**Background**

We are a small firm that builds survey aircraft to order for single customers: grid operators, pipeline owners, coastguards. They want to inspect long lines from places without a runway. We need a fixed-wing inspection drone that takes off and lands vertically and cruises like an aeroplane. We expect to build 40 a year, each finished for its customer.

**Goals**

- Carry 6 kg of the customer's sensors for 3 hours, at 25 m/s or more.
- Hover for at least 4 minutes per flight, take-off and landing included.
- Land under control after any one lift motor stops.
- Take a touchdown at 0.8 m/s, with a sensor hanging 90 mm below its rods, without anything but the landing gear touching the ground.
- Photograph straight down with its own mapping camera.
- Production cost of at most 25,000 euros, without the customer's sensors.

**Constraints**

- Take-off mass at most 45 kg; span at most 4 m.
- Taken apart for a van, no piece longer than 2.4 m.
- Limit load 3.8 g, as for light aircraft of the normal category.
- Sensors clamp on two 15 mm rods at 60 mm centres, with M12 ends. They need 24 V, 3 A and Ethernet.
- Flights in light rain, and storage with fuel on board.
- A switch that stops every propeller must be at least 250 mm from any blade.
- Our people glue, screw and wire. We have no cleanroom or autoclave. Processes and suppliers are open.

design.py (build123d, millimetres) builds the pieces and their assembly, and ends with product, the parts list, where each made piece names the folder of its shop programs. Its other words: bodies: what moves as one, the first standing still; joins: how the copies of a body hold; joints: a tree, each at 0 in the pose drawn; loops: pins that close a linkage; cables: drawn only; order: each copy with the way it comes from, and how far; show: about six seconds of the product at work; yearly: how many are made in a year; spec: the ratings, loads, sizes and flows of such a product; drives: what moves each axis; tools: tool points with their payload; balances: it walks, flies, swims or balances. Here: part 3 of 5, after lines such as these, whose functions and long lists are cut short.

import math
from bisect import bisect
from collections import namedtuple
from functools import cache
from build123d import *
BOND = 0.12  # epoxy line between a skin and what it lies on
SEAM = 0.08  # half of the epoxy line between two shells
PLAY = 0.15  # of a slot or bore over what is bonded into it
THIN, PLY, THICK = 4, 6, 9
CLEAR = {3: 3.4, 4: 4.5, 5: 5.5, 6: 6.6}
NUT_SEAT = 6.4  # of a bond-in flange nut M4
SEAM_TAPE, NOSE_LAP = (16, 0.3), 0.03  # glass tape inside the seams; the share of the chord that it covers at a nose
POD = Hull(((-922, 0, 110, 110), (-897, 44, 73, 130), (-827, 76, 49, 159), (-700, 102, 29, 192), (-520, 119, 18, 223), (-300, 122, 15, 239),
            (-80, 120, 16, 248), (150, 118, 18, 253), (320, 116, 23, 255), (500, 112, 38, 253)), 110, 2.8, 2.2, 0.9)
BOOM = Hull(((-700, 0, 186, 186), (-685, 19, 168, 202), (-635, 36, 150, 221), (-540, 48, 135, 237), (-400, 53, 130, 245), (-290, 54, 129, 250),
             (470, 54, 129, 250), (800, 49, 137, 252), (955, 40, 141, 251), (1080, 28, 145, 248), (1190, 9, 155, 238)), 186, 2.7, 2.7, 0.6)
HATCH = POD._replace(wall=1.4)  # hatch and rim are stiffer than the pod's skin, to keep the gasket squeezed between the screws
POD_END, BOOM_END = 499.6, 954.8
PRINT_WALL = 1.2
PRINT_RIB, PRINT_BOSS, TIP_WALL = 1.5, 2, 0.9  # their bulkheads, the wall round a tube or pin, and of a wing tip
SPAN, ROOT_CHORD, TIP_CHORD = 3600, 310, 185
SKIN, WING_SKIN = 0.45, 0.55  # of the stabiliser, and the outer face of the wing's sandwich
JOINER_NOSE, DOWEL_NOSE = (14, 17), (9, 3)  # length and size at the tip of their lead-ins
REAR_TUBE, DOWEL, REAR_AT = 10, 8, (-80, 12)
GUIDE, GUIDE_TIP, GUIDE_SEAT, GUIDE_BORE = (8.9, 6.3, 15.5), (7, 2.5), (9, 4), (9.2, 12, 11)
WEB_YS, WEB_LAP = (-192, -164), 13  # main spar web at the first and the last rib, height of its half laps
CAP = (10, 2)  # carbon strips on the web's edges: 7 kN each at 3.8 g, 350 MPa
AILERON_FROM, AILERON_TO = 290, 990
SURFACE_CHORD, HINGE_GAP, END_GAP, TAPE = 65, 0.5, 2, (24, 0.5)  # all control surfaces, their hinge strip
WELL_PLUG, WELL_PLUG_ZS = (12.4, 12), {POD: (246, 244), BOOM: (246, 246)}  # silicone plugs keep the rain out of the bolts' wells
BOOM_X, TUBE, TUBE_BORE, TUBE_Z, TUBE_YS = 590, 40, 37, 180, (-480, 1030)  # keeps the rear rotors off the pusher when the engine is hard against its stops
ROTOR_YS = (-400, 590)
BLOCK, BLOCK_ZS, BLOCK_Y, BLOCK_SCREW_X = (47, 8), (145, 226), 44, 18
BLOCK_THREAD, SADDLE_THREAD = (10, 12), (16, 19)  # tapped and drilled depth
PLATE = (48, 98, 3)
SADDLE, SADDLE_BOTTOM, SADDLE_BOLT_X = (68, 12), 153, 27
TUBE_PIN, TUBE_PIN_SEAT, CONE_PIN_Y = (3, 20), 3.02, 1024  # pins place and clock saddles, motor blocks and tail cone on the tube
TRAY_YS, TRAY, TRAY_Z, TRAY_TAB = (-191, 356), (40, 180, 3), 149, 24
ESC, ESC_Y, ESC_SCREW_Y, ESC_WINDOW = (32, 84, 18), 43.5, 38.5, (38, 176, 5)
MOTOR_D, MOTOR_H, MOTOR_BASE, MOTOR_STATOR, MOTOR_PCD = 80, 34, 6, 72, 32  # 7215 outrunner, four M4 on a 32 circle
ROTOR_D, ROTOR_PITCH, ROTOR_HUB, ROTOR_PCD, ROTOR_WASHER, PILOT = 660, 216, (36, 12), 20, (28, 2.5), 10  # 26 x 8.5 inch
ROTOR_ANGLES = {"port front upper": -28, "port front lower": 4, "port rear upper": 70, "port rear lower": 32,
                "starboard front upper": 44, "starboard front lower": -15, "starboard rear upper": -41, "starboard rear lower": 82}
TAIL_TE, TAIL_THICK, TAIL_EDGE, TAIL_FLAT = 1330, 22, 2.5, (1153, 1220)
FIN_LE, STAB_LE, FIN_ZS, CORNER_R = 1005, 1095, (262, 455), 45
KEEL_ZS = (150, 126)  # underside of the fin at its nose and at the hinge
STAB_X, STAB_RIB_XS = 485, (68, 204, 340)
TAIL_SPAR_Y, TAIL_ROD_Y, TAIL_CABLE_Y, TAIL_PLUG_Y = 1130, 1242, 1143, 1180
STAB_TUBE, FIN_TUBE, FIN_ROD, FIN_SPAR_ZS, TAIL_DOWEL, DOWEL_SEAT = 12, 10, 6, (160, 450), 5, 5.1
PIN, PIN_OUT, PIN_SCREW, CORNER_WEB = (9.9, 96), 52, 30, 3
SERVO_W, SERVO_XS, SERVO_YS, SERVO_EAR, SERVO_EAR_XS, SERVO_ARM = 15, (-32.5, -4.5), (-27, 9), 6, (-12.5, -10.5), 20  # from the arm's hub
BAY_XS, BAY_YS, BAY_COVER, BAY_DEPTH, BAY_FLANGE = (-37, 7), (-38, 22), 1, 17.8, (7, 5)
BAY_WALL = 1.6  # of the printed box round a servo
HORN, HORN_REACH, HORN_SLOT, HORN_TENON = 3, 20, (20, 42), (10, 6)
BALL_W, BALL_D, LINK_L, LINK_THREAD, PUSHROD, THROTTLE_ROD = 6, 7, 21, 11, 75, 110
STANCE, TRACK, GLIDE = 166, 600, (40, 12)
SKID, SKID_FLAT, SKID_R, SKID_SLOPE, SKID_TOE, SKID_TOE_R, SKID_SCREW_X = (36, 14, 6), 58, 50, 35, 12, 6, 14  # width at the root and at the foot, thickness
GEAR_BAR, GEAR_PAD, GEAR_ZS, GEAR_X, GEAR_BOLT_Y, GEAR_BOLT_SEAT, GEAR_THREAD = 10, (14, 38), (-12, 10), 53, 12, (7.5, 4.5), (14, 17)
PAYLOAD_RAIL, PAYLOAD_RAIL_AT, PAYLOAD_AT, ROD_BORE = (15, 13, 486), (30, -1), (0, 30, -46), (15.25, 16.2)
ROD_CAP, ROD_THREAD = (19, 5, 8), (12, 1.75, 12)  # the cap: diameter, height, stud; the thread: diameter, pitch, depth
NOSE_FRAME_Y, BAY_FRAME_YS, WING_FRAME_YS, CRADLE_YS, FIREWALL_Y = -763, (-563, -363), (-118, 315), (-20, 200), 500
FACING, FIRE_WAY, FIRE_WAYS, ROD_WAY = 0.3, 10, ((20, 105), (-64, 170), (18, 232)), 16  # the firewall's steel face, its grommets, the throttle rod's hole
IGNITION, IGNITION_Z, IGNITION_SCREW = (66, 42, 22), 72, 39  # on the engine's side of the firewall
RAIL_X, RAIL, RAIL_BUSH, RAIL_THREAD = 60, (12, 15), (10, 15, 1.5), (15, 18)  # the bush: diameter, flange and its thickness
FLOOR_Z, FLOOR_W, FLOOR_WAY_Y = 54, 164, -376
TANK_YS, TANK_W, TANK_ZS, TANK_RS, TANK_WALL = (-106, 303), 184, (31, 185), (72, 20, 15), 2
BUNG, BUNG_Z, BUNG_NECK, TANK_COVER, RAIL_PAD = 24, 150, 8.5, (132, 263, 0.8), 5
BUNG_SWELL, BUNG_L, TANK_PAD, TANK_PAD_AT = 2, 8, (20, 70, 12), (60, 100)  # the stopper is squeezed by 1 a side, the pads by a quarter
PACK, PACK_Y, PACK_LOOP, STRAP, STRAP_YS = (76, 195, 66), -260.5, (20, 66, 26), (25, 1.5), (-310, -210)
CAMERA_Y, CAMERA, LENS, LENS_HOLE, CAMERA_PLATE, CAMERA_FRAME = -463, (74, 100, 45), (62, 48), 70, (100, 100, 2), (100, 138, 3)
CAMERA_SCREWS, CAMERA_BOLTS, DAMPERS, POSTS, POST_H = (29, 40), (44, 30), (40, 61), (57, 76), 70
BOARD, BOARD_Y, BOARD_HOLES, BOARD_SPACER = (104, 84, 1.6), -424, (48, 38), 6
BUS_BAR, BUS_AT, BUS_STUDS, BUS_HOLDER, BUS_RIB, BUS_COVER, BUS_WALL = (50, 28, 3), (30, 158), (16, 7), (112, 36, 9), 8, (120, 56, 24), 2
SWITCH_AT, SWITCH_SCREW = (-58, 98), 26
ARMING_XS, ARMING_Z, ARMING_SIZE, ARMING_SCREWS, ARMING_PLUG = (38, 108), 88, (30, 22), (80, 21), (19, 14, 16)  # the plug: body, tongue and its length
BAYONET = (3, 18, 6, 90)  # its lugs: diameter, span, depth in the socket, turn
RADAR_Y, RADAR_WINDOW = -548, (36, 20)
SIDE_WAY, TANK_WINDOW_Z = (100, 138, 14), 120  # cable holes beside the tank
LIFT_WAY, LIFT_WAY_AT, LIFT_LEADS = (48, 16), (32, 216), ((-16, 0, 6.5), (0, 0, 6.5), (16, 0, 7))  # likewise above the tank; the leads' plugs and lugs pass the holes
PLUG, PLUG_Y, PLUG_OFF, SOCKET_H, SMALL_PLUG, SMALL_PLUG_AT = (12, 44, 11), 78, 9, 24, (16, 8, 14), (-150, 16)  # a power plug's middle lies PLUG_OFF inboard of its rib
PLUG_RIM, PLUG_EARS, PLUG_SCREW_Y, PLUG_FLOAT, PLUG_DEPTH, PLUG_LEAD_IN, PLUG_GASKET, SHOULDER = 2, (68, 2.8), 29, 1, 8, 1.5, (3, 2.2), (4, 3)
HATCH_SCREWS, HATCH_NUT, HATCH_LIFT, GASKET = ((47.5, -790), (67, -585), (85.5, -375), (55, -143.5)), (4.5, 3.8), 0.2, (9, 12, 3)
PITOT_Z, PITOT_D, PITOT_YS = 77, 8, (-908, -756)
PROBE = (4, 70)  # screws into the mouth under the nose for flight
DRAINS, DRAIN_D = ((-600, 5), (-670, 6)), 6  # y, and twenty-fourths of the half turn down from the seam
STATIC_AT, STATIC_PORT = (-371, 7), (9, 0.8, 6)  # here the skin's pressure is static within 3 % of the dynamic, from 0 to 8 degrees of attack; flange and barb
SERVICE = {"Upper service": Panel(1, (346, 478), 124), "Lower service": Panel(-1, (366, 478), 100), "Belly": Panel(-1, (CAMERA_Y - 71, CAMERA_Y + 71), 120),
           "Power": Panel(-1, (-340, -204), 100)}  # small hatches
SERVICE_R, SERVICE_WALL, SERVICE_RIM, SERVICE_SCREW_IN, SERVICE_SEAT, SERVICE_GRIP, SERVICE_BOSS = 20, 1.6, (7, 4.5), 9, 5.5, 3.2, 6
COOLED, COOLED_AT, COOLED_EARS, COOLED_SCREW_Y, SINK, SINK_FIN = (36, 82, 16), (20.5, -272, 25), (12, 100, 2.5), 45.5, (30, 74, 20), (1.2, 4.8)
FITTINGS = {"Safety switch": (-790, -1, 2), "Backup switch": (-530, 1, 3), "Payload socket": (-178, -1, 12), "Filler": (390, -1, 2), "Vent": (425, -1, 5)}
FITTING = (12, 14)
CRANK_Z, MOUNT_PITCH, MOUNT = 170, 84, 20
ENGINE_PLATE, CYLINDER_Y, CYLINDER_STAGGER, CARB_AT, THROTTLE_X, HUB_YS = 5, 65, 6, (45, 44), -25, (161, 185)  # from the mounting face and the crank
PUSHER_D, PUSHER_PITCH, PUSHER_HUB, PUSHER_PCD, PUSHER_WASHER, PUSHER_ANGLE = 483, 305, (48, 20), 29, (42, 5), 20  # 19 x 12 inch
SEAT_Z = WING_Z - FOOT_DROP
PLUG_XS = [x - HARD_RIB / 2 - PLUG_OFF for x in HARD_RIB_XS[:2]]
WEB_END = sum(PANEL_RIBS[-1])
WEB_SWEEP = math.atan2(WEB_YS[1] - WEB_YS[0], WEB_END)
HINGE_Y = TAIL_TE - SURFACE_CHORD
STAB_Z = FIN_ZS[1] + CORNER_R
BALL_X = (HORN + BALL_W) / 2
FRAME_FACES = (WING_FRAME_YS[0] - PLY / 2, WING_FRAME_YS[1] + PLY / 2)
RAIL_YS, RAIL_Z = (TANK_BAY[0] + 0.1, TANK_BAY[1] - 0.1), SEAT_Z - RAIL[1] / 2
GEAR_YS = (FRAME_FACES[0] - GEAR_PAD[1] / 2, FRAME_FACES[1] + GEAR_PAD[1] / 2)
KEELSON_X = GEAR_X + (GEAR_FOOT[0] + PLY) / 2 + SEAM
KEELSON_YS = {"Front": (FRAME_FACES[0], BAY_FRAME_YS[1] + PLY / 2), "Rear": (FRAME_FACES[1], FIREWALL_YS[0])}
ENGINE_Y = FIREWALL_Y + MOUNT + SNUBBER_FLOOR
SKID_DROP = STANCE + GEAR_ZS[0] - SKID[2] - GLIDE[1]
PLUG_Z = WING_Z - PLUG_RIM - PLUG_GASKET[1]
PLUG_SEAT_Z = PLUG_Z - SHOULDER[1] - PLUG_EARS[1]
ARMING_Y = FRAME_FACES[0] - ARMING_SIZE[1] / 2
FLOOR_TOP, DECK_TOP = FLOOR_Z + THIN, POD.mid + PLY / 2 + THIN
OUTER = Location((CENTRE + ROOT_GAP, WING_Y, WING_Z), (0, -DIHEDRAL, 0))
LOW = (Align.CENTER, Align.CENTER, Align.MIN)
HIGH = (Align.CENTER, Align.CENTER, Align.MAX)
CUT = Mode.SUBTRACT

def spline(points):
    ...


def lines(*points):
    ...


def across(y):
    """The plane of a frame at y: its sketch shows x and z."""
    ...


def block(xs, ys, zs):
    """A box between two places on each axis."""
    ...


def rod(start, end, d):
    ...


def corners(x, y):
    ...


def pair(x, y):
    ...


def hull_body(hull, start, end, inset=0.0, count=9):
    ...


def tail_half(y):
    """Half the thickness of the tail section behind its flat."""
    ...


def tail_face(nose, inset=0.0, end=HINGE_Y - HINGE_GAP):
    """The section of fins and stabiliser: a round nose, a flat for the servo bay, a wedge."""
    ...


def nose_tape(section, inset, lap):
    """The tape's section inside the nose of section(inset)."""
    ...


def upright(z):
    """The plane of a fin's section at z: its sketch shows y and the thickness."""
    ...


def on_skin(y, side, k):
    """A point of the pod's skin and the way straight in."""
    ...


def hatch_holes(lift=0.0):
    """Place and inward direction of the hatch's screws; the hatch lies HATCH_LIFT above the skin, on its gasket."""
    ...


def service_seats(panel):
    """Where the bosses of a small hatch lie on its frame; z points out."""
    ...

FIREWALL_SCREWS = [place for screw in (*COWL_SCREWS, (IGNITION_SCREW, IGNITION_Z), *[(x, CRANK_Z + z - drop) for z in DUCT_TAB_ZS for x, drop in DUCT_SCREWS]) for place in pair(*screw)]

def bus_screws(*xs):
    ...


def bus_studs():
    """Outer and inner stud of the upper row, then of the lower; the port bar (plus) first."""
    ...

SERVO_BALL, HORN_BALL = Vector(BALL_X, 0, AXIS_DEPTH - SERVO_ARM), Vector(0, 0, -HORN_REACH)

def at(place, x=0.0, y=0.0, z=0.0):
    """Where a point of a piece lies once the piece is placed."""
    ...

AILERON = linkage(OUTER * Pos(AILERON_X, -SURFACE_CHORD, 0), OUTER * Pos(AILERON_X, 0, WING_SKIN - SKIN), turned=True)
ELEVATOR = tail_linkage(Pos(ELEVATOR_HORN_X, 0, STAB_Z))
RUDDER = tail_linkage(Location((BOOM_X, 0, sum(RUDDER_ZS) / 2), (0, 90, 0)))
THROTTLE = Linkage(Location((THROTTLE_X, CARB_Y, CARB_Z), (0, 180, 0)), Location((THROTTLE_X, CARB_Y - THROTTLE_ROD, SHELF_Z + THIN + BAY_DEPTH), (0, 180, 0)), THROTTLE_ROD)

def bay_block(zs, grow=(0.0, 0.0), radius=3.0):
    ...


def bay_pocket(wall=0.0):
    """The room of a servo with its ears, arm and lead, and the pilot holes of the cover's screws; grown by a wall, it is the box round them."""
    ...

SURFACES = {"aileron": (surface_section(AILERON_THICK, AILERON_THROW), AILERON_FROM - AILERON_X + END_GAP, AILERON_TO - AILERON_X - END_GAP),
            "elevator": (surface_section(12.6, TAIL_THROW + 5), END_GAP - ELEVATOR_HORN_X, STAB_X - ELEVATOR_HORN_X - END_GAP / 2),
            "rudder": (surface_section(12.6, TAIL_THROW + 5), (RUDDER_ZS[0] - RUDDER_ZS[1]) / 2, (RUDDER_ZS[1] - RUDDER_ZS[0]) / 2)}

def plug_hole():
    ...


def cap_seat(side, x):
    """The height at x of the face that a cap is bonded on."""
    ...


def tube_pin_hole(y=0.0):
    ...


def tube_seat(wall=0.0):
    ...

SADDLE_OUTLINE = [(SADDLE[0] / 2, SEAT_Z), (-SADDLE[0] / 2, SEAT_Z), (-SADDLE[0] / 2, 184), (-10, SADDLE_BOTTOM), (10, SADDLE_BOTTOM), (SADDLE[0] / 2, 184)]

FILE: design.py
def make_saddle():
    """Pinned and bonded on the tube, bolted under two hard ribs; the guide sleeve is on its inboard side."""
    with BuildPart() as saddle:
        with BuildSketch(Plane.XZ):
            Polygon(*SADDLE_OUTLINE, align=None)
            add(tube_seat(), mode=CUT)
        extrude(amount=SADDLE[1] / 2, both=True)
        for x in (SADDLE_BOLT_X, -SADDLE_BOLT_X):
            add(rod((x, 0, SEAT_Z), (x, 0, SEAT_Z - SADDLE_THREAD[0]), 6), mode=CUT)
            add(rod((x, 0, SEAT_Z), (x, 0, SEAT_Z - SADDLE_THREAD[1]), 5), mode=CUT)
        add([tube_pin_hole(), rod((-SADDLE_BOLT_X, 0, SEAT_Z), (-SADDLE_BOLT_X, 0, SEAT_Z - GUIDE_SEAT[1]), GUIDE_SEAT[0])], mode=CUT)
    return saddle.part


def bolt_circle(pcd):
    return corners(pcd / math.sqrt(8), pcd / math.sqrt(8))


def make_motor_plate():
    with BuildPart() as plate:
        with BuildSketch():
            RectangleRounded(*PLATE[:2], 5)
            Circle(8, mode=CUT)
            with Locations(*bolt_circle(MOTOR_PCD), *corners(BLOCK_SCREW_X, BLOCK_Y)):
                Circle(CLEAR[4] / 2, mode=CUT)
            with Locations((0, 29), (0, -29)):
                RectangleRounded(24, 16, 6, mode=CUT)
        extrude(amount=PLATE[2])
    return plate.part


# ---------------------------------------------------------------- Tail

def fin_nose(z):
    return FIN_LE + (STAB_LE - FIN_LE) * min(max((z - FIN_ZS[0]) / (FIN_ZS[1] - FIN_ZS[0]), 0), 1)


def fin_body(bottom, top, inset=0.0):
    return Solid.make_loft([(upright(z) * tail_face(fin_nose(z), inset, HINGE_Y - HINGE_GAP - inset)).outer_wire() for z in (bottom, top)], ruled=True)


def fin_spar_seats():
    return [rod((0, y, FIN_SPAR_ZS[0] - 0.2), (0, y, FIN_SPAR_ZS[1] + 0.2), d + 0.2) for y, d in ((TAIL_SPAR_Y, FIN_TUBE), (TAIL_ROD_Y, FIN_ROD))]


def fin_ways(bottom, top):
    """Through the ribs of a fin: for the servo leads, and for the powder to leave."""
    return [rod((0, y, bottom), (0, y, top), 9) for y in (TAIL_CABLE_Y, TAIL_PLUG_Y + 44, TAIL_SPAR_Y - 14)]


def fin_bosses(bottom, top):
    return [rod((0, y, bottom), (0, y, top), d + 2 * PRINT_BOSS) for y, d in ((TAIL_SPAR_Y, FIN_TUBE), (TAIL_ROD_Y, FIN_ROD))]


def keel_cut(lift=0.0):
    with BuildPart() as keel:
        with BuildSketch(Plane.YZ):
            Polygon((FIN_LE - 1, 100), (HINGE_Y, 100), (HINGE_Y, KEEL_ZS[1] + lift), (FIN_LE - 1, KEEL_ZS[0] + lift), align=None)
        extrude(amount=20, both=True)
    return keel.part

def make_tail_cone():
    """The boom's end with the foot of the fin: a spigot for the shells, two seats for the tube, two for each fin spar."""
    start, end, top = BOOM_END + 0.2, BOOM.rows[-1][0], FIN_ZS[0] - BOND
    collar = lambda y: rod((0, y - 4, TUBE_Z), (0, y + 4, TUBE_Z), TUBE + 2 * PRINT_BOSS)
    with BuildPart() as room:
        add(hull_body(BOOM, start + PRINT_RIB, end - 14, PRINT_WALL, 7))
        add(fin_body(KEEL_ZS[1], top - PRINT_RIB, PRINT_WALL) - keel_cut(PRINT_WALL))
        for y, zs in ((CONE_PIN_Y, (100, TUBE_Z + 26)), *[(y, (100, FIN_SPAR_ZS[0] + 14)) for y in (TAIL_SPAR_Y, TAIL_ROD_Y)]):
            add(block((-50, 50), (y - PRINT_RIB / 2, y + PRINT_RIB / 2), zs), mode=CUT)
        add([collar(CONE_PIN_Y), rod((0, CONE_PIN_Y, 100), (0, CONE_PIN_Y, TUBE_Z), TUBE_PIN[0] + 2 * PRINT_BOSS)], mode=CUT)
        add(fin_bosses(FIN_SPAR_ZS[0] - 2, FIN_SPAR_ZS[0] + 14) + fin_bosses(top - 6, top), mode=CUT)
    with BuildPart() as cone:
        add(hull_body(BOOM, start, end, 0, 7))
        add(hull_body(BOOM, start - 12, start + 1, BOOM.wall + BOND, 3))
        add(fin_body(KEEL_ZS[1] - 1, top) - keel_cut())
        add(room.part, mode=CUT)
        add(hull_body(BOOM, start - 13, start, BOOM.wall + BOND + PRINT_WALL, 3), mode=CUT)
        add(collar(start))
        add(rod((0, start - 13, TUBE_Z), (0, TUBE_YS[1], TUBE_Z), TUBE + 0.2), mode=CUT)
        add(rod((0, start - 13, TUBE_Z + 44), (0, start + 3, TUBE_Z + 44), 32), mode=CUT)
        add([*fin_spar_seats(), *fin_ways(top - 10, top), tube_pin_hole(CONE_PIN_Y)], mode=CUT)
    return cone.part


def corner_body(inset=0.0):
    """The fin bends inboard into the stabiliser; this part is fixed, back to the trailing edge."""
    section = tail_face(STAB_LE, inset, TAIL_TE - 16 * inset)
    with BuildPart() as corner:
        revolve(upright(FIN_ZS[1]) * section, Axis((-CORNER_R, 0, FIN_ZS[1]), (0, -1, 0)), 90)
        extrude(Plane((-CORNER_R, 0, STAB_Z), x_dir=(0, 1, 0), z_dir=(1, 0, 0)) * section, BOOM_X - CORNER_R - STAB_X - 0.2 - 2 * inset, dir=(-1, 0, 0))
    return corner.part


def make_fin(hand):
    """With a rib at half height, its servo bay, and seats for the stabiliser's pin, dowel and plug."""
    bay, face, middle = Pos(-BOOM_X, 0, 0) * RUDDER.bay, STAB_X - BOOM_X, sum(FIN_ZS) / 2
    with BuildPart() as room:
        add(fin_body(FIN_ZS[0] + PRINT_RIB, FIN_ZS[1] - PRINT_RIB, PRINT_WALL))
        add(block((-20, 20), (FIN_LE, HINGE_Y), (middle - PRINT_RIB / 2, middle + PRINT_RIB / 2)), mode=CUT)
        add(corner_body(PRINT_WALL))
        add(fin_bosses(FIN_ZS[0], FIN_ZS[0] + 6) + fin_bosses(FIN_ZS[1] - 16, FIN_ZS[1]), mode=CUT)
        add([bay * bay_pocket(BAY_WALL), bay * bay_block((-1, BAY_COVER + BAY_WALL), (2, 2))], mode=CUT)
        for y, half, depth in ((TAIL_SPAR_Y, 8, PIN_OUT + 2), (TAIL_ROD_Y, 5, 13), (TAIL_PLUG_Y, 10, 8)):
            add(block((face, face + depth), (y - half, y + half), (STAB_Z - 20, STAB_Z + 20)), mode=CUT)
        add(block((face, 20), (TAIL_SPAR_Y - CORNER_WEB / 2, TAIL_SPAR_Y + CORNER_WEB / 2), (FIN_ZS[1] - 1, STAB_Z + 20)), mode=CUT)  # carries the spar round the corner
    with BuildPart() as fin:
        add(fin_body(*FIN_ZS))
        add(corner_body())
        add(room.part, mode=CUT)
        add(fin_spar_seats() + [way for z in (*FIN_ZS, middle) for way in fin_ways(z - 2, z + 2)], mode=CUT)
        add([bay * bay_pocket(), bay * bay_block((-1, BAY_COVER), (0.3, 0.3))], mode=CUT)
        add(rod((face, TAIL_SPAR_Y, STAB_Z), (face + PIN_OUT + 0.5, TAIL_SPAR_Y, STAB_Z), PIN[0] + 0.2), mode=CUT)
        add(rod((face, TAIL_ROD_Y, STAB_Z), (face + 11, TAIL_ROD_Y, STAB_Z), TAIL_DOWEL + 0.2), mode=CUT)
        extrude(Plane((face, TAIL_PLUG_Y, STAB_Z), x_dir=(0, 1, 0), z_dir=(1, 0, 0)) * plug_hole(), SMALL_PLUG[2] + 2, mode=CUT)
        with Locations((face + PIN_SCREW, TAIL_SPAR_Y, STAB_Z)):
            Cylinder(CLEAR[3] / 2, 20, align=HIGH, mode=CUT)
        with Locations((face + PIN_SCREW, TAIL_SPAR_Y, STAB_Z - 8)):
            Cylinder(3.2, 10, align=HIGH, mode=CUT)
        if hand < 0:
            mirror(about=Plane.YZ, mode=Mode.REPLACE)
    return fin.part


def stab_openings():
    middle = at(ELEVATOR.bay, sum(BAY_XS) / 2, sum(BAY_YS) / 2)
    with BuildSketch() as openings:
        with Locations(*pair(middle.X, middle.Y)):
            RectangleRounded(BAY_XS[1] - BAY_XS[0] + 0.8, BAY_YS[1] - BAY_YS[0] + 0.8, 3)
    return openings.sketch


def make_stab_skin(side):
    """Drawn as the upper one; the lower is turned over."""
    with BuildPart() as skin:
        extrude(Plane.YZ * tail_face(STAB_LE), STAB_X, both=True)
        extrude(Plane.YZ * tail_face(STAB_LE, SKIN, HINGE_Y), STAB_X, both=True, mode=CUT)
        split(bisect_by=Plane.XY.offset(SEAM))
        if side < 0:
            extrude(stab_openings(), TAIL_THICK, mode=CUT)
    return skin.part


STAB_LAP = NOSE_LAP * ROOT_CHORD


def make_stab_tape():
    with BuildPart() as tape:
        extrude(Plane.YZ * nose_tape(lambda inset: tail_face(STAB_LE, inset), SKIN + BOND, STAB_LAP), STAB_X, both=True)
    return tape.part


def stab_rib_sketch():
    with BuildSketch() as rib:
        add(tail_face(STAB_LE, SKIN + BOND, HINGE_Y - HINGE_GAP - THIN - 0.1))
        with Locations((STAB_LE, 0)):
            Rectangle(2 * STAB_LAP + 1, 2 * TAIL_THICK, mode=CUT)
        with Locations((TAIL_SPAR_Y, 0)):
            Circle((STAB_TUBE + PLAY) / 2, mode=CUT)
    return rib.sketch


def make_stab_rib():
    with BuildPart() as rib:
        with BuildSketch(Plane.YZ):
            add(stab_rib_sketch())
            with Locations((TAIL_PLUG_Y + 8, 0)):
                SlotOverall(84, 11, mode=CUT)
        extrude(amount=THIN / 2, both=True)
    return rib.part


def make_stab_end_rib():
    with BuildPart() as rib:
        with BuildSketch(Plane.YZ):
            add(stab_rib_sketch())
            with Locations((TAIL_PLUG_Y, 0)):
                add(plug_hole(), mode=CUT)
            with Locations((TAIL_ROD_Y, 0)):
                Circle(DOWEL_SEAT / 2, mode=CUT)
        extrude(amount=THICK / 2, both=True)
    return rib.part


def make_stab_spar():
    with BuildPart() as spar:
        with BuildSketch(Plane.XZ):
            Rectangle(2 * STAB_X, 2 * (tail_half(HINGE_Y - HINGE_GAP) - SKIN - BOND))
        extrude(amount=THIN / 2, both=True)
    return spar.part


def make_stab_pin():
    """Bonded in the stabiliser's tube; a screw through the fin locks it."""
    with BuildPart() as pin:
        Cylinder(PIN[0] / 2, PIN[1], align=HIGH)
        chamfer(pin.edges().filter_by(GeomType.CIRCLE), 0.8)
        add(rod((-PIN[0], 0, PIN_SCREW - PIN_OUT), (PIN[0], 0, PIN_SCREW - PIN_OUT), 3), mode=CUT)
    return pin.part


# ---------------------------------------------------------------- Bought: fasteners

CAP_HEADS = {3: (5.5, 3, 2.5), 4: (7, 4, 3), 5: (8.5, 5, 4), 6: (10, 6, 5)}  # ISO 4762: diameter, height, key
BUTTON_HEADS = {3: (5.7, 1.65, 2), 4: (7.6, 2.2, 2.5), 6: (10.5, 3.3, 4)}  # ISO 7380
LOCK_NUTS, PANEL_NUT = {3: (5.5, 4), 5: (8, 6.2)}, (14, 3)  # ISO 10511, M12 x 0.75: across flats, height
TAPPERS = {2.2: (6.5, 4.2, 1.83), 2.9: (9.5, 5.5, 2.41)}  # length, diameter and height of the head
EAR = 3  # thickness of the screwed ears of lift switch and arming socket
WASHERS = {4: (9, 4.3, 0.8), 6: (12, 6.4, 1.6)}  # ISO 7089
BUFFERS = {6: (MOUNT, 2, 6), 4: (15, 1.5, 4)}  # by thread: diameter and height, plate, tapped depth
DAMPER_BALL = (12, 18, 1)  # neck, belly, wall


def make_screw(d, length, button=False):
    size, height, key = (BUTTON_HEADS if button else CAP_HEADS)[d]
    with BuildPart() as screw:
        Cylinder(size / 2, height, align=LOW)
        fillet(screw.edges().group_by(Axis.Z)[-1], 0.8 * height if button else 0.1 * d)
        Cylinder(d / 2, length, align=HIGH)
        chamfer(screw.edges().group_by(Axis.Z)[0], 0.11 * d)
        with BuildSketch(Plane.XY.offset(height)):
            RegularPolygon(key / 2, 6, major_radius=False)
        extrude(amount=-0.55 * height, mode=CUT)
    return screw.part


def make_tapping_screw(d):
    length, head, height = TAPPERS[d]
    with BuildPart() as screw:
        with BuildSketch(Plane.XZ):
            Polygon((0, -length), (0.1 * d, -length), (d / 2, 0.8 * d - length), (d / 2, 0), (head / 2, 0), (head / 2, 0.58 * height), (head / 3, height), (0, height), align=None)
        revolve()
        with Locations((0, 0, height)):
            Box(d, 0.5, height, mode=CUT)
            Box(0.5, d, height, mode=CUT)
    return screw.part


def make_hexagon(d, flats, height):
    """Nuts and standoffs."""
    with BuildPart() as nut:
        with BuildSketch():
            RegularPolygon(flats / 2, 6, major_radius=False)
            Circle(d / 2, mode=CUT)
        extrude(amount=height)
    return nut.part


def make_round(outer, bore, length, edge=0.0):
    """Washers, tubes, rods and dowels, from z = 0 up."""
    with BuildPart() as piece:
        Cylinder(outer / 2, length, align=LOW)
        if edge:
            chamfer(piece.edges().filter_by(GeomType.CIRCLE), edge)
        if bore:
            Hole(bore / 2)
    return piece.part


def make_washer(d):
    return make_round(*WASHERS[d])


def make_hanging(outer, bore, length):
    """Threaded rods and inserts, from z = 0 down."""
    with BuildPart() as piece:
        Cylinder(outer / 2, length, align=HIGH)
        if bore:
            Hole(bore / 2)
    return piece.part


def make_flange_nut(board):
    with BuildPart() as nut:
        Cylinder(6, 1, align=LOW)
        Cylinder(NUT_SEAT / 2 - 0.1, board - 0.5, align=HIGH)
        Hole(2)
    return nut.part


def make_hatch_nut():
    """Its top lies on z = 0."""
    seat, length = HATCH_NUT
    with BuildPart() as nut:
        Cylinder(seat / 2 - 0.1, length, align=HIGH)
        with Locations((0, 0, -length)):
            Cylinder(4, 1.5, align=HIGH)
        Hole(1.5)
    return nut.part


def make_bullet_dowel(length):
    nose, tip = DOWEL_NOSE
    with BuildPart() as dowel:
        with BuildSketch(Plane.XZ) as section:
            Polygon((0, 0), (tip / 2, 0), (DOWEL / 2, nose), (DOWEL / 2, length - 0.8), (DOWEL / 2 - 0.8, length), (0, length), align=None)
            fillet(section.vertices().filter_by(lambda v: abs(v.Y - nose) < 1e-6), 12)
        revolve()
    return dowel.part


def make_glide():
    with BuildPart() as glide:
        Cylinder(GLIDE[0] / 2, GLIDE[1], align=LOW)
        fillet(glide.edges().group_by(Axis.Z)[-1], 8)
        Cylinder(3, SKID[2] + 2, align=HIGH)
    return glide.part


def make_grommet():
    with BuildPart() as grommet:
        Cylinder(FIRE_WAY / 2 + 2, 1.5, align=LOW)
        Cylinder(FIRE_WAY / 2 + 0.2, THICK, align=HIGH)
        Hole(3.05)
    return grommet.part


def make_seal(length, width, leads, oversize):
    """Split: it is laid round its leads and pressed into the frame, which squeezes it by a tenth."""
    with BuildPart() as seal:
        for grow, depth in ((4, 1.5), (oversize, -PLY)):
            with BuildSketch():
                if length > width:
                    SlotOverall(length + grow, width + grow)
                else:
                    Circle((width + grow) / 2)
            extrude(amount=depth)
        for x, y, d in leads:
            with Locations((x, y)):
                Hole(d / 2)
    return seal.part


def make_well_plug():
    """Its top lies on z = 0; a hook in the blind hole draws it out."""
    d, length = WELL_PLUG
    with BuildPart() as plug:
        Cylinder(d / 2, length, align=HIGH)
        chamfer(plug.edges().group_by(Axis.Z)[0], 1)
        Hole(1.5, length / 2)
    return plug.part


def make_rail_bush():
    d, flange, thickness = RAIL_BUSH
    with BuildPart() as bush:
        Cylinder(flange / 2, thickness, align=LOW)
        Cylinder(d / 2, RAIL_YS[0] - FRAME_FACES[0], align=HIGH)
        Hole(2.55)
    return bush.part


def make_shoulder_screw():
    """Its shoulder seats on z = 0."""
    d, length = SHOULDER
    with BuildPart() as screw:
        Cylinder(1.5, 4, align=HIGH)
        Cylinder(d / 2, length, align=LOW)
        with Locations((0, 0, length)):
            Cylinder(d, 2, align=LOW)
        with BuildSketch(Plane.XY.offset(length + 2)):
            RegularPolygon(1, 6, major_radius=False)
        extrude(amount=-1.5, mode=CUT)
    return screw.part


def make_payload_rail():
    """A threaded bush is bonded in each end."""
    (outer, bore, length), (d, pitch, depth) = PAYLOAD_RAIL, ROD_THREAD
    with BuildPart() as rail:
        add(make_round(outer, d, length, 0.4))
        with Locations((0, 0, length / 2)):
            Cylinder(bore / 2, length - 2 * depth, mode=CUT)
    return rail.part


def make_rod_cap():
    d, height, stud = ROD_CAP
    with BuildPart() as cap:
        Cylinder(d / 2, height, align=LOW)
        chamfer(cap.edges().group_by(Axis.Z)[-1], 1)
        Cylinder(ROD_THREAD[0] / 2, stud, align=HIGH)
        with BuildSketch(Plane.XY.offset(height)):
            RegularPolygon(2.5, 6, major_radius=False)
        extrude(amount=-height, mode=CUT)
    return cap.part


def make_buffer_plate(d):
    size, plate, depth = BUFFERS[d]
    with BuildPart() as piece:
        Cylinder(size / 2 - 0.3, plate, align=LOW)
        Cylinder(0.78 * d, depth + 1, align=LOW)
        Cylinder(d / 2, depth, align=LOW, mode=CUT)
    return piece.part


def make_buffer_rubber(d):
    size, plate, depth = BUFFERS[d]
    with BuildPart() as rubber:
        with Locations((0, 0, size / 2)):
            Cylinder(size / 2, size - 2 * plate)
        with Locations((0, 0, 0), (0, 0, size)):
            Cylinder(0.78 * d + 0.02, 2 * depth + 2.04, mode=CUT)
    return rubber.part


def make_damper_ball():
    """Hollow, with a wall of 1: four of them, 2.3 N/mm each, carry the camera at 17 Hz, a quarter of the rotors' speed."""
    size, plate, depth = BUFFERS[4]
    neck, belly, wall = DAMPER_BALL
    with BuildPart() as ball:
        with BuildSketch(Plane.XZ):
            with BuildLine():
                for inset in (0, wall):
                    ThreePointArc((neck / 2 - inset, plate), (belly / 2 - inset, size / 2), (neck / 2 - inset, size - plate))
                for z in (plate, size - plate):
                    Line((neck / 2, z), (neck / 2 - wall, z))
            make_face()
        revolve()
    return ball.part


def make_strap(width, height):
    with BuildPart() as strap:
        with BuildSketch(Plane.XZ):
            RectangleRounded(width + 2 * STRAP[1], height + 2 * STRAP[1], STRAP[1] + 0.1)
            Rectangle(width, height, mode=CUT)
        extrude(amount=STRAP[0] / 2, both=True)
    return strap.part


# ---------------------------------------------------------------- Bought: drives

def make_motor_base():
    with BuildPart() as base:
        Cylinder(MOTOR_D / 2 - 3, MOTOR_BASE, align=LOW)
        Cylinder(12, MOTOR_H - 7.5, align=LOW)  # the tube that holds the two ball bearings
        Hole(PILOT / 2 + 0.05)
        with Locations(*bolt_circle(MOTOR_PCD)):
            Cylinder(2, MOTOR_BASE, align=LOW, mode=CUT)
        with PolarLocations(27, 6):
            Cylinder(6, MOTOR_BASE, align=LOW, mode=CUT)
    return base.part


def make_motor_windings():
    with BuildPart() as stator:
        with BuildSketch(Plane.XY.offset(MOTOR_BASE + 3)):
            Circle(MOTOR_STATOR / 2)
            Circle(12.02, mode=CUT)
            with PolarLocations(MOTOR_STATOR / 2 - 5, 24):
                Rectangle(12, 1.5, mode=CUT)
        extrude(amount=17)
    return stator.part


def make_motor_bell():
    with BuildPart() as bell:
        with BuildSketch(Plane.XZ):
            r = MOTOR_D / 2
            Polygon((0, 1), (PILOT / 2, 1), (PILOT / 2, MOTOR_H - 7), (15, MOTOR_H - 7), (18, MOTOR_H - 4), (r - 3.5, MOTOR_H - 4), (r - 3.5, MOTOR_BASE + 1), (r, MOTOR_BASE + 1),
                    (r, MOTOR_H - 3), (r - 3, MOTOR_H), (PILOT / 2, MOTOR_H), (PILOT / 2, MOTOR_H + 7), (PILOT / 2 - 1, MOTOR_H + 8), (0, MOTOR_H + 8), align=None)
        revolve()
        with Locations((0, 0, MOTOR_H)):
            with PolarLocations(27, 6):
                Cylinder(7, 5, align=HIGH, mode=CUT)
            with Locations(*bolt_circle(ROTOR_PCD)):
                Cylinder(1.5, 7, align=HIGH, mode=CUT)
    return bell.part


def propeller(diameter, pitch, hub, pcd, d, blade, hand):
    """Two blades along x that pull toward +z and turn left (hand 1) or right; blade lists share of the radius, chord, thickness, steepest angle."""
    wires = []
    for share, chord, thickness, steepest in blade:
        r = share * diameter / 2
        twist = min(math.degrees(math.atan(pitch / (math.tau * r))), steepest)
        side = lambda way: spline([(hand * chord * (0.45 - u * u), way * thickness * 1.3 * u * (1 - u * u) + 0.3 * thickness * math.sin(math.pi * u * u) + way * 0.15 * u) for u in [k / 6 for k in range(7)]])
        upper, lower = side(1), side(-1)
        wires.append(Plane.YZ.offset(r) * Rot(0, 0, hand * twist) * Wire([upper, *lines(upper @ 1, lower @ 1), lower]))
    with BuildPart() as rotor:
        Cylinder(hub[0] / 2, hub[1])
        with PolarLocations(0, 2):
            add(Solid.make_loft(wires))
        Hole(PILOT / 2 + 0.05)
        with Locations(*bolt_circle(pcd)):
            Hole(CLEAR[d] / 2)
    return rotor.part


def make_rotor(hand):
    blade = ((0.035, 24, 7, 2), (0.11, 30, 6, 12), (0.25, 50, 5.5, 21), (0.42, 55, 4.5, 21), (0.62, 45, 3.5, 21), (0.8, 33, 2.6, 21), (0.93, 21, 1.8, 21), (1, 8, 1, 21))
    return propeller(ROTOR_D, ROTOR_PITCH, ROTOR_HUB, ROTOR_PCD, 3, blade, hand)


def make_pusher():
    blade = ((0.06, 30, 12, 3), (0.16, 32, 12, 20), (0.32, 42, 9, 27), (0.5, 45, 7, 27), (0.7, 39, 5, 27), (0.88, 28, 3.5, 27), (0.96, 19, 2.6, 27), (1, 8, 1.6, 27))
    return propeller(PUSHER_D, PUSHER_PITCH, PUSHER_HUB, PUSHER_PCD, 5, blade, 1)


def make_clamp_washer(size, pcd, d):
    with BuildPart() as washer:
        Cylinder(size[0] / 2, size[1], align=LOW)
        Hole(PILOT / 2 + 0.1)
        with Locations(*bolt_circle(pcd)):
            Hole(CLEAR[d] / 2)
    return washer.part


def make_controller():
    """Screwed under its tray by two ears; the fins of its heat sink lie in the boom's window."""
    width, length, height = ESC
    with BuildPart() as esc:
        Box(width, length - 14, height, align=HIGH)
        Box(14, length, 2.5, align=HIGH)
        with Locations((0, ESC_SCREW_Y), (0, -ESC_SCREW_Y)):
            Hole(CLEAR[3] / 2)
        with Locations((0, 0, -height)):
            with GridLocations(4, 0, 7, 1):
                Box(2, length, 4, align=LOW, mode=CUT)
    return esc.part


def make_servo_case():
    with BuildPart() as case:
        zs = (-SERVO_W / 2, SERVO_W / 2)
        add(block(SERVO_XS, SERVO_YS, zs))
        fillet(case.edges().filter_by(Axis.X), 1.5)
        add(block(SERVO_EAR_XS, (SERVO_YS[0] - SERVO_EAR, SERVO_YS[1] + SERVO_EAR), zs))
        add(rod((SERVO_XS[1] - 8, 0, 0), (0, 0, 0), 6.1), mode=CUT)
    return case.part


def make_lever(shaft, d):
    """A servo's output with its arm; likewise the throttle's shaft and lever."""
    with BuildPart() as lever:
        with BuildSketch(Plane.YZ):
            Circle(5)
            Polygon((4.5, 0), (-4.5, 0), (-3.5, -SERVO_ARM), (3.5, -SERVO_ARM), align=None)
            with Locations((0, -SERVO_ARM)):
                Circle(3.5)
                Circle(1.5, mode=CUT)
        extrude(amount=HORN / 2, both=True)
        add(rod((-shaft, 0, 0), (0, 0, 0), d))
    return lever.part


def make_link_eye():
    """The rod is screwed in along +y."""
    with BuildPart() as eye:
        add(rod((0, 0, -2), (0, 0, 2), BALL_D + 3))
        add(rod((0, BALL_D / 2 + 1, 0), (0, LINK_L, 0), BALL_W - 0.4))
        Sphere(BALL_D / 2 + 0.03, mode=CUT)
        add(rod((0, LINK_L - LINK_THREAD, 0), (0, LINK_L, 0), 3), mode=CUT)
    return eye.part


def make_link_ball():
    with BuildPart() as ball:
        Sphere(BALL_D / 2)
        Box(BALL_D, BALL_D, BALL_W - 1, mode=Mode.INTERSECT)
        Cylinder(2.3, BALL_W)
        Hole(1.55)
    return ball.part


def make_crankcase():
    """From its mounting face along +y: back plate, starter-alternator, case, two finned cylinders with their plug caps, carburettor, two silencers whose pipes blow down and outward."""
    with BuildPart() as engine:
        with BuildSketch(Plane.XZ):
            RectangleRounded(MOUNT_PITCH + 20, MOUNT_PITCH + 20, 10)
            with Locations(*corners(MOUNT_PITCH / 2, MOUNT_PITCH / 2)):
                Circle(CLEAR[6] / 2, mode=CUT)
        extrude(amount=-ENGINE_PLATE)
        with BuildSketch():
            Polygon((0, ENGINE_PLATE), (36, ENGINE_PLATE), (36, 24), (31, 27), (31, 102), (21, 124), (18, HUB_YS[0] - 1), (0, HUB_YS[0] - 1), align=None)
        revolve(axis=Axis.Y)
        for way in (1, -1):
            y = CYLINDER_Y + way * CYLINDER_STAGGER
            add(rod((0, y, 0), (way * 100, y, 0), 46))
            add([rod((way * x, y, 0), (way * (x + 2), y, 0), 66 if x < 90 else 58) for x in range(48, 100, 7)])
            add(rod((way * 100, y, 0), (way * 114, y, 0), 18))
            add(rod((way * 56, y, -15), (way * 56, y, -69), 16))
            add(rod((way * 56, y, -60), (way * 24, y, -60), 14))
            add(rod((way * 24, 25, -62), (way * 24, 92, -62), 40))
            start, end = Vector(way * 24, 80, -66), Vector(way * 48, 104, -122)
            add(rod(start, end, 12))
            add(rod((start + end) / 2, end, 9), mode=CUT)
        add(block((-17, 17), (CARB_AT[0] - 16, CARB_AT[0] + 16), (25, CARB_AT[1] + 14)))
        add(rod((0, CARB_AT[0], CARB_AT[1]), (0, CARB_AT[0], CARB_AT[1] + 26), 24))
        add(rod((0, CARB_AT[0], CARB_AT[1] + 8), (0, CARB_AT[0], CARB_AT[1] + 26), 19), mode=CUT)
        add(rod((-20, *CARB_AT), (10, *CARB_AT), 5.1), mode=CUT)
        add(rod((0, 20, 0), (0, HUB_YS[0], 0), 17.1), mode=CUT)
    return engine.part


def make_crankshaft():
    """The hub's face lies on z = 0: pilot 10, four M5."""
    length = HUB_YS[1] - HUB_YS[0]
    with BuildPart() as shaft:
        Cylinder(PUSHER_HUB[0] / 2 - 2, length, align=HIGH)
        chamfer(shaft.edges().group_by(Axis.Z)[0], 4)
        Cylinder(8.5, HUB_YS[1] - 20.5, align=HIGH)
        Cylinder(PILOT / 2, PUSHER_HUB[1] + PUSHER_WASHER[1], align=LOW)
        with Locations(*bolt_circle(PUSHER_PCD)):
            Cylinder(2.5, 17, align=HIGH, mode=CUT)
    return shaft.part


# ---------------------------------------------------------------- Bought: electrics and fuel

def make_case(size, radius=3, screws=None):
    """A pack or a boxed unit that stands on z = 0; screws: half the pitches of four M3 holes in its floor."""
    with BuildPart() as case:
        Box(*size, align=LOW)
        fillet(case.edges().filter_by(Axis.Z), radius)
        if screws:
            with Locations(*corners(*screws)):
                Cylinder(1.5, 6, align=LOW, mode=CUT)
    return case.part


def make_lift_pack():
    """With its lifting loop."""
    width, length, height = PACK_LOOP
    with BuildPart() as pack:
        with BuildSketch(Plane.YZ):
            with Locations((0, PACK[2])):
                RectangleRounded(length, 2 * height, 18)
                RectangleRounded(length - 2 * STRAP[1], 2 * (height - STRAP[1]), 18 - STRAP[1], mode=CUT)
        extrude(amount=width / 2, both=True)
        add(make_case(PACK, 5))
    return pack.part


def make_cooled_unit():
    """Potted; its ears lie on z = 0, and the fins of its sink, which run with the air, hang below."""
    (width, length, depth), (fin, pitch) = SINK, SINK_FIN
    with BuildPart() as unit:
        add([make_case(COOLED), make_case(COOLED_EARS)])
        Box(width, length, 4, align=HIGH)
        with GridLocations(pitch, 0, round(width / pitch) + 1, 1):
            Box(fin, length, depth, align=HIGH)
        with Locations((0, COOLED_SCREW_Y), (0, -COOLED_SCREW_Y)):
            Hole(CLEAR[3] / 2)
    return unit.part


def make_ignition():
    """Potted, with two screwed ears; it stays on the engine's side."""
    with BuildPart() as ignition:
        add([make_case(IGNITION), make_case((2 * IGNITION_SCREW + 12, 14, EAR))])
        with Locations(*pair(IGNITION_SCREW, 0)):
            Hole(CLEAR[4] / 2)
    return ignition.part


def make_static_port():
    """Its face lies flush in the skin, on z = 0."""
    flange, thickness, barb = STATIC_PORT
    with BuildPart() as port:
        Cylinder(DRAIN_D / 2 - 0.05, POD.wall + BOND, align=HIGH)
        with Locations((0, 0, -POD.wall - BOND)):
            Cylinder(flange / 2, thickness, align=HIGH)
        Cylinder(1.2, barb, align=HIGH)
        Hole(0.6)
    return port.part


def make_pitot_tube():
    """Along +y from the probe's tip. It takes the total pressure only: so near the nose the air is slowed."""
    d, length = PROBE
    with BuildPart() as pitot:
        add([rod((0, 0, 0), (0, length, 0), d), rod((0, length, 0), (0, length + PITOT_YS[1] - PITOT_YS[0], 0), PITOT_D)])
        chamfer(pitot.edges().filter_by(GeomType.CIRCLE).filter_by(lambda edge: edge.radius > d / 2 + 0.1).sort_by(Axis.Y)[0], 1.5)
        fillet(pitot.edges().sort_by(Axis.Y)[0], 1)
        add(rod((0, 0, 0), (0, length + PITOT_YS[1] - PITOT_YS[0], 0), 1.5), mode=CUT)
    return pitot.part


def make_arming_socket():
    """Drawn about its mouth, which looks along +x; two ears lie on the frame. The plug's lugs enter by upright slots and are turned into a detent, which is left out"""
    (height, depth), (x, z), (lug, span, sunk, turn) = ARMING_SIZE, ARMING_SCREWS, BAYONET
    with BuildPart() as socket:
        add(block((ARMING_XS[0] - ARMING_XS[1], 0), (-depth / 2, depth / 2), (-height / 2, height / 2)))
        fillet(socket.edges().filter_by(Axis.X), 3)
        with BuildSketch(across(depth / 2)):
            with Locations((x - ARMING_XS[1], 0)):
                SlotCenterToCenter(2 * z, 13, rotation=90)
                with Locations((0, z), (0, -z)):
                    Circle(CLEAR[4] / 2, mode=CUT)
        extrude(amount=EAR)
        add(rod((0, 0, 0), (-ARMING_PLUG[2] - 0.5, 0, 0), ARMING_PLUG[1]), mode=CUT)
        add(block((-sunk, 0), (-lug / 2 - 0.2, lug / 2 + 0.2), (-span / 2 - 0.3, span / 2 + 0.3)), mode=CUT)
        with BuildSketch(Plane.YZ.offset(-sunk)):
            for way in (1, -1):
                Polygon((-way * lug, -way * (lug / 2 + 0.2)), (way * span, -way * (lug / 2 + 0.2)), (way * span, way * span), (-way * lug, way * span), align=None)
            Circle(span / 2 + 0.3, mode=Mode.INTERSECT)
        extrude(amount=lug / 2 + 0.1, both=True, mode=CUT)
    return socket.part


def make_arming_plug():
    """Its shoulder lies on z = 0; the knob stands outside the skin."""
    body, pin, length = (size / k for size, k in zip(ARMING_PLUG, (2, 2, 1)))
    with BuildPart() as plug:
        with BuildSketch(Plane.XZ):
            Polygon((0, -length), (pin - 1, -length), (pin, 1 - length), (pin, 0), (body, 0), (body, 13), (6, 16), (6, 22), (11, 25), (11, 28), (0, 28), align=None)
        revolve()
        lug, span, sunk, turn = BAYONET
        add(rod((-span / 2, 0, -sunk), (span / 2, 0, -sunk), lug))
    return plug.part


def make_camera():
    with BuildPart() as camera:
        add(make_case(CAMERA, 6, CAMERA_SCREWS))
        Cylinder(LENS[0] / 2, LENS[1], align=HIGH)
        with Locations((0, 0, -LENS[1])):
            Cone(LENS[0] / 2 - 3, LENS[0] / 2 - 10, 4, align=LOW, mode=CUT)
    return camera.part


def make_receiver():
    """Its helix antenna stands under the hatch, which lets radio through."""
    with BuildPart() as receiver:
        add(make_case((40, 40, 12)))
        Cylinder(13, 44, align=LOW)
        fillet(receiver.edges().group_by(Axis.Z)[-1], 8)
    return receiver.part


def make_lift_switch():
    with BuildPart() as switch:
        add(make_case((2 * SWITCH_SCREW + 12, 44, EAR)))
        add(make_case((2 * SWITCH_SCREW - 12, 44, 24)))
        with Locations(*pair(SWITCH_SCREW, 0)):
            Hole(CLEAR[4] / 2)
    return switch.part


def make_socket(size, depth):
    """Its mouth lies on z = 0 and its body above; two cut corners are the key."""
    with BuildPart() as socket:
        Box(*size, align=LOW)
        extrude(tongue(size, 0.25), depth + 0.5, mode=CUT)
    return socket.part


def tongue(size, play=0.0):
    x, y = (side / 2 - 1.5 + play for side in size[:2])
    return Face(Wire.make_polygon([(-x, -y), (x, -y), (x, y - 1.5), (x - 1.5, y), (1.5 - x, y), (-x, y - 1.5)]))


def make_plug(size, depth):
    with BuildPart() as plug:
        Box(*size, align=HIGH)
        extrude(tongue(size), depth)
        chamfer(plug.edges().group_by(Axis.Z)[-1], 0.5)
    return plug.part


def make_power_socket():
    """Its mouth lies on z = 0, in a flange with two ears."""
    with BuildPart() as socket:
        add(make_case((PLUG[0] + 2 * PLUG_RIM, PLUG_EARS[0], PLUG_RIM), PLUG_RIM))
        Box(*PLUG[:2], SOCKET_H + PLUG_RIM, align=LOW)
        extrude(tongue(PLUG, 0.25), PLUG_DEPTH + 0.5, mode=CUT)
        with Locations((0, PLUG_SCREW_Y), (0, -PLUG_SCREW_Y)):
            Hole(CLEAR[3] / 2)
    return socket.part


def make_power_plug():
    """The rim that carries the gasket lies under z = 0; the holes in its ears are wider than their screws."""
    straight = PLUG_GASKET[1] + PLUG_DEPTH - 2 * PLUG_LEAD_IN
    with BuildPart() as plug:
        Box(*PLUG, align=HIGH)
        add(Pos(0, 0, -PLUG_RIM) * make_case((PLUG[0] + 2 * PLUG_RIM, PLUG[1] + 2 * PLUG_RIM, PLUG_RIM), PLUG_RIM))
        add(Pos(0, 0, PLUG_SEAT_Z - PLUG_Z) * make_case((PLUG[0], *PLUG_EARS)))
        extrude(tongue(PLUG), straight)
        extrude(Pos(0, 0, straight) * tongue(PLUG), 2 * PLUG_LEAD_IN, taper=math.degrees(math.atan(0.5)))
        with Locations((0, PLUG_SCREW_Y), (0, -PLUG_SCREW_Y)):
            Hole(SHOULDER[0] / 2 + PLUG_FLOAT)
    return plug.part


def make_lug(barrel):
    """The crimp barrel points along +y."""
    with BuildPart() as lug:
        with BuildSketch():
            with Locations((0, 4)):
                SlotCenterToCenter(8, 11, rotation=90)
            Circle(2.65, mode=CUT)
        extrude(amount=1)
        add(rod((0, 8, barrel / 2), (0, 16, barrel / 2), barrel))
    return lug.part


def make_stopper():
    """Rubber, with brass tubes for feed, vent and filling; it goes in loose and is then swelled by its middle screw."""
    with BuildPart() as stopper:
        Cylinder((BUNG + BUNG_SWELL) / 2, BUNG_L, align=HIGH)
        Cylinder(BUNG / 2 + 4, 3, align=LOW)
        with PolarLocations(7, 3, 90):
            Cylinder(2, 14, align=LOW)
            Hole(1.5)
    return stopper.part


def make_fitting(hose, mouth=None):
    """A flat head outside the skin and a threaded neck; filler and vent end in a barb, switches and socket in their terminals. mouth: the room for a key or a plug."""
    d, length = FITTING
    with BuildPart() as fitting:
        Cylinder(d / 2 + 2.5, 1.5, align=LOW)
        chamfer(fitting.edges().group_by(Axis.Z)[-1], 0.8)
        Cylinder(d / 2, length, align=HIGH)
        Cylinder(2 if hose else d / 2 - 1, length + 8, align=HIGH)
        if hose:
            Hole(1.5)
        if mouth:
            with BuildSketch(Plane.XY.offset(1.5)):
                RectangleRounded(*mouth, mouth[1] / 2 - 0.1)
            extrude(amount=-10, mode=CUT)
    return fitting.part


# ---------------------------------------------------------------- Where the copies lie: port first, then starboard

UP, DOWN, AFT, FORE, PORT, STARBOARD = (0, 0, 1), (0, 0, -1), (0, 1, 0), (0, -1, 0), (1, 0, 0), (-1, 0, 0)
HERE = [Location()]
OVER = Rot(180, 0, 0)


def facing(point, way, x=None):
    return Location(Plane(point, x_dir=x, z_dir=way))


def mirrored(place, own=0):
    """The same place on the starboard side, for a piece that is symmetric across its own x (0), y (1) or z (2)."""
    flip = lambda v: Vector(-v.X, v.Y, v.Z)
    axes = [flip(axis.direction) * (-1 if k == own else 1) for k, axis in enumerate((place.x_axis, place.y_axis, place.z_axis))]
    return facing(flip(place.position), axes[2], axes[0])


def sides(places, own=0):
    return [*places, *[mirrored(place, own) for place in places]]

def linked(places_of, own=0):
    """Places in the seven linkages: aileron, elevator and rudder of each side, then the throttle."""
    return sides([place for link in (AILERON, ELEVATOR, RUDDER) for place in places_of(link)], own) + places_of(THROTTLE)


def eyes(link):
    """The two ball links of a pushrod, servo end first: z across, y toward the other."""
    side = link.bay.x_axis.direction
    ends = (at(link.bay, *SERVO_BALL), at(link.hinge, *HORN_BALL) + side * BALL_X)
    return [facing(a, side, (b - a).cross(side)) for a, b in (ends, ends[::-1])]


def rod_place(link):
    return eyes(link)[0] * Location((0, ROD_END, 0), (90, 0, 0))


def cap_place(side):
    slope = math.atan2(cap_seat(side, WEB_END) - cap_seat(side, 0), WEB_END / math.cos(WEB_SWEEP))
    return WEB_AT * Location((WEB_END / 2 / math.cos(WEB_SWEEP), 0, cap_seat(side, WEB_END / 2) + side * (SEAM + CAP[1] / 2)), (0, -math.degrees(slope), 0))


def fitting_place(name):
    point, way = on_skin(*FITTINGS[name])
    return facing(point - way * 0.1, -way)


def static_place():
    point, way = on_skin(STATIC_AT[0], -1, STATIC_AT[1])
    return facing(point, -way)


def strip_place(link, kind):
    return link.hinge * Pos(sum(SURFACES[kind][1:]) / 2, 0, -TAPE[1] - 0.05)


ROD_END = 12.5  # from a ball to the end of its rod
BOOM_AT, STAB_AT, WEB_AT = Pos(BOOM_X, 0, 0), Pos(0, 0, STAB_Z), OUTER * Location((0, WEB_YS[0], 0), (0, 0, math.degrees(WEB_SWEEP)))
STATIONS = [Location((hand * BOOM_X, y, z), (0, turn, 0)) for hand in (1, -1) for y in ROTOR_YS for z, turn in zip(BLOCK_ZS[::-1], (0, 180))]
MOTORS = [place * Pos(0, 0, PLATE[2]) for place in STATIONS]
BELLS = [place * Rot(0, 0, angle * (-1) ** k) for k, (place, angle) in enumerate(zip(MOTORS, ROTOR_ANGLES.values()))]
ROTORS = [place * Location((0, 0, MOTOR_H + ROTOR_HUB[1] / 2), (0, 180 * (k % 2), 0)) for k, place in enumerate(BELLS)]
LEFT_HANDED = (1, 2, 4, 7)  # the rotors that turn left, seen from above
ROTOR_CLAMPS = [place * Pos(0, 0, MOTOR_H + ROTOR_HUB[1]) for place in BELLS]
CONTROLLERS = [BOOM_AT * Pos(0, y + way * ESC_Y, TRAY_Z) for y in TRAY_YS for way in (-1, 1)]
ENGINE = Pos(0, ENGINE_Y, CRANK_Z)
CRANK = ENGINE * facing((0, HUB_YS[1], 0), AFT, PORT) * Rot(0, 0, PUSHER_ANGLE)
MOUNTS = [facing((x, FIREWALL_Y, CRANK_Z + z), AFT) for x, z in corners(MOUNT_PITCH / 2, MOUNT_PITCH / 2)]
FIREWALL_PLACES = [facing((x, FIREWALL_Y, z), AFT) for x, z in FIREWALL_SCREWS]
IGNITION_AT = facing((0, FIREWALL_Y, IGNITION_Z), AFT, PORT)
DAMPER_H = BUFFERS[4][0]
DAMPER_PLACES = [Pos(x, CAMERA_Y + y, FLOOR_TOP) for x, y in corners(*DAMPERS)]
POST_PLACES = [Pos(x, CAMERA_Y + y, FLOOR_TOP) for x, y in corners(*POSTS)]
CAMERA_AT, AVIONICS_Z = Pos(0, CAMERA_Y, FLOOR_TOP + DAMPER_H), FLOOR_TOP + POST_H + THIN
BOARD_POSTS = [Pos(x, BOARD_Y + y, AVIONICS_Z) for x, y in corners(*BOARD_HOLES)]
PANEL_FACE = FRAME_FACES[0]  # the front wing frame is the panel of the lift circuit
BUS = facing((0, PANEL_FACE, BUS_AT[1]), FORE, PORT)
BUS_BOLTS = [BUS * Pos(x, y, BUS_HOLDER[2] + BUS_BAR[2]) for x, y in bus_studs()]
LUGS = [place * Rot(0, 0, 180 * (y < 0)) for place, (x, y) in zip(BUS_BOLTS, bus_studs())]
FUSES, FUSES_SIZE = facing((0, PANEL_FACE, SWITCH_AT[1]), FORE, PORT), (44, 32, 20)
SWITCH = facing((SWITCH_AT[0], PANEL_FACE, SWITCH_AT[1]), FORE, PORT)
ARMING = Pos(ARMING_XS[1], ARMING_Y, ARMING_Z)
PANEL_BOLTS = [SWITCH * Pos(way * SWITCH_SCREW, 0, EAR) for way in (1, -1)] + [facing((ARMING_SCREWS[0], PANEL_FACE - EAR, ARMING_Z + way * ARMING_SCREWS[1]), FORE) for way in (1, -1)]
RAIL_BUSHES = [facing((x, y, RAIL_Z), way) for y, way in zip(FRAME_FACES, (FORE, AFT)) for x in (RAIL_X, -RAIL_X)]
COOLED_PLACES = sides([Pos(COOLED_AT)])
COOLED_SEATS = [place * Pos(0, way * COOLED_SCREW_Y, 0) for place in COOLED_PLACES for way in (1, -1)]
PLUG_PLACES = sides([Pos(x, PLUG_Y, 0) for x in PLUG_XS], 1)
PLUG_EAR_PLACES = [place * Pos(0, way * PLUG_SCREW_Y, 0) for place in PLUG_PLACES for way in (1, -1)]
SKIDS = [Pos(0, y, GEAR_ZS[0]) for y in GEAR_YS]
HATCH_SEATS = [facing(place, -way) for place, way in hatch_holes(HATCH_LIFT)]
SERVICE_SEATS = [place for panel in SERVICE.values() for place in service_seats(panel)]
TANK_COVER_Z, PANEL_STRIP = SEAT_Z - RAIL[1] - TANK_COVER[2], AILERON_FROM - 1
# Boxed units, stuck on with foam tape: size, and the middle of the underside
UNITS = {"Autopilot": ((44, 70, 20), (-18, -504, AVIONICS_Z)), "Radio": ((28, 56, 14), (23, -504, AVIONICS_Z)), "Airspeed sensor": ((20, 26, 10), (-8, -735, DECK_TOP)),
         "Height radar": ((48, 32, 14), (0, RADAR_Y, FLOOR_TOP))}
RECEIVER_AT = (-40, -704, DECK_TOP)
SHEAR_BLOCKS = ("Inner shear block", "Outer shear block")

PLACES = {
    "Longeron": sides([Pos(0, 0, POD.mid)], 2),
    "Hatch nut": [place * Pos(0, 0, -HATCH.wall - 0.1) for place in HATCH_SEATS],
    "Hatch screw": HATCH_SEATS,
    "Service insert": SERVICE_SEATS,
    "Service screw": [place * Pos(0, 0, SERVICE_GRIP) for place in SERVICE_SEATS],
    **{name: [fitting_place(name)] for name in FITTINGS},
    "Panel nut": [fitting_place(name) * Pos(0, 0, -POD.wall - 0.6) * OVER for name in FITTINGS],
    "Static port": sides([static_place()]),
    "Unit insert": COOLED_SEATS,
    "Unit screw": [place * Pos(0, 0, COOLED_EARS[2]) for place in COOLED_SEATS],
    "Lift lead seal": sides([facing((LIFT_WAY_AT[0], PANEL_FACE, LIFT_WAY_AT[1]), FORE, PORT)], 1),
    "Signal lead seal": [facing((SIDE_WAY[0], PANEL_FACE, SIDE_WAY[1]), FORE, PORT)],
    "Phase lead seal": [facing((-SIDE_WAY[0], PANEL_FACE, SIDE_WAY[1]), FORE, PORT)],
    "Tank pad": sides([Pos(TANK_PAD_AT[0], y + way * (PLY + TANK_PAD[2] / 2), TANK_PAD_AT[1]) for y, way in zip(FRAME_FACES, (1, -1))]),
    "Rail pad": sides([Pos(RAIL_X, sum(TANK_YS) / 2, TANK_COVER_Z - RAIL_PAD)]),
    "Wing rail": sides([Pos(RAIL_X, 0, SEAT_Z)]),
    "Rail bush": RAIL_BUSHES,
    "Rail screw": [place * Pos(0, 0, RAIL_BUSH[2]) for place in RAIL_BUSHES],
    "Pack stop": [Pos(0, PACK_Y + way * (PACK[1] / 2 + 6.3), FLOOR_TOP) for way in (1, -1)],
    "Bus bar": [BUS * Pos(x, y, BUS_HOLDER[2]) for x, y in pair(BUS_AT[0], 0)],
    "Bar screw": [BUS * Pos(x, y, BUS_HOLDER[2] + BUS_BAR[2]) for x, y in bus_screws(BUS_AT[0], -BUS_AT[0])],
    "Bus cover screw": [BUS * Pos(x, y, BUS_COVER[2]) for x, y in bus_screws(0)],
    "Lug": LUGS[:3] + LUGS[4:7],
    "Small lug": LUGS[3:4],
    "Bus bolt": [place * Pos(0, 0, 1) for place in BUS_BOLTS[:-1]],
    "Bus nut": [place * Pos(0, 0, -BUS_BAR[2]) * OVER for place in BUS_BOLTS[:-1]],
    **{f"{name} keelson": sides([Pos(KEELSON_X, 0, 0)]) for name in KEELSON_YS},
    **{f"{name} gear foot": sides([Location((GEAR_X, y, 0), (0, 0, turn))]) for name, y, turn in zip(KEELSON_YS, FRAME_FACES, (180, 0))},
    "Gear mount": [Pos(0, y, 0) for y in GEAR_YS],
    "Gear bolt": [Pos(x, y + dy, GEAR_ZS[0] + GEAR_BOLT_SEAT[1]) * OVER for y in GEAR_YS for x, dy in corners(GEAR_X, GEAR_BOLT_Y)],
    "Payload rail": [facing((x, (sum(GEAR_YS) - PAYLOAD_RAIL[2]) / 2, z), AFT) for x, z in pair(*PAYLOAD_RAIL_AT)],
    "Rail cap": [facing((x, y + way * GEAR_BAR / 2, z), (0, way, 0)) for y, way in zip(GEAR_YS, (-1, 1)) for x, z in pair(*PAYLOAD_RAIL_AT)],
    "Skid": SKIDS,
    "Skid screw": [place * Pos(x, y, -SKID[2]) * OVER for place in SKIDS for x, y in pair(SKID_SCREW_X, 0)],
    "Glide": [place * Pos(x, y, -SKID[2] - SKID_DROP) * OVER for place in SKIDS for x, y in pair(TRACK / 2, 0)],
    "Frame bolt": PANEL_BOLTS,
    "Frame nut": [place * Pos(0, 0, -EAR - PLY) * OVER for place in PANEL_BOLTS],
    "Lift pack": sides([Pos(PACK[0] / 2 + 0.5, PACK_Y, FLOOR_TOP)]),
    "Pack strap": [Pos(0, y, FLOOR_Z + (THIN + PACK[2]) / 2) for y in STRAP_YS],
    "Damper plate": DAMPER_PLACES + [place * Pos(0, 0, DAMPER_H) * OVER for place in DAMPER_PLACES],
    "Damper rubber": DAMPER_PLACES,
    "Damper washer": [place * Pos(0, 0, -THIN) * OVER for place in DAMPER_PLACES],
    "Floor screw": [place * Pos(0, 0, -THIN - WASHERS[4][2]) * OVER for place in DAMPER_PLACES],
    "Damper screw": [place * Pos(0, 0, DAMPER_H + CAMERA_FRAME[2]) for place in DAMPER_PLACES],
    "Camera screw": [CAMERA_AT * Pos(x, y, -CAMERA_PLATE[2]) * OVER for places in (CAMERA_SCREWS, CAMERA_BOLTS) for x, y in corners(*places)],
    "Post": POST_PLACES,
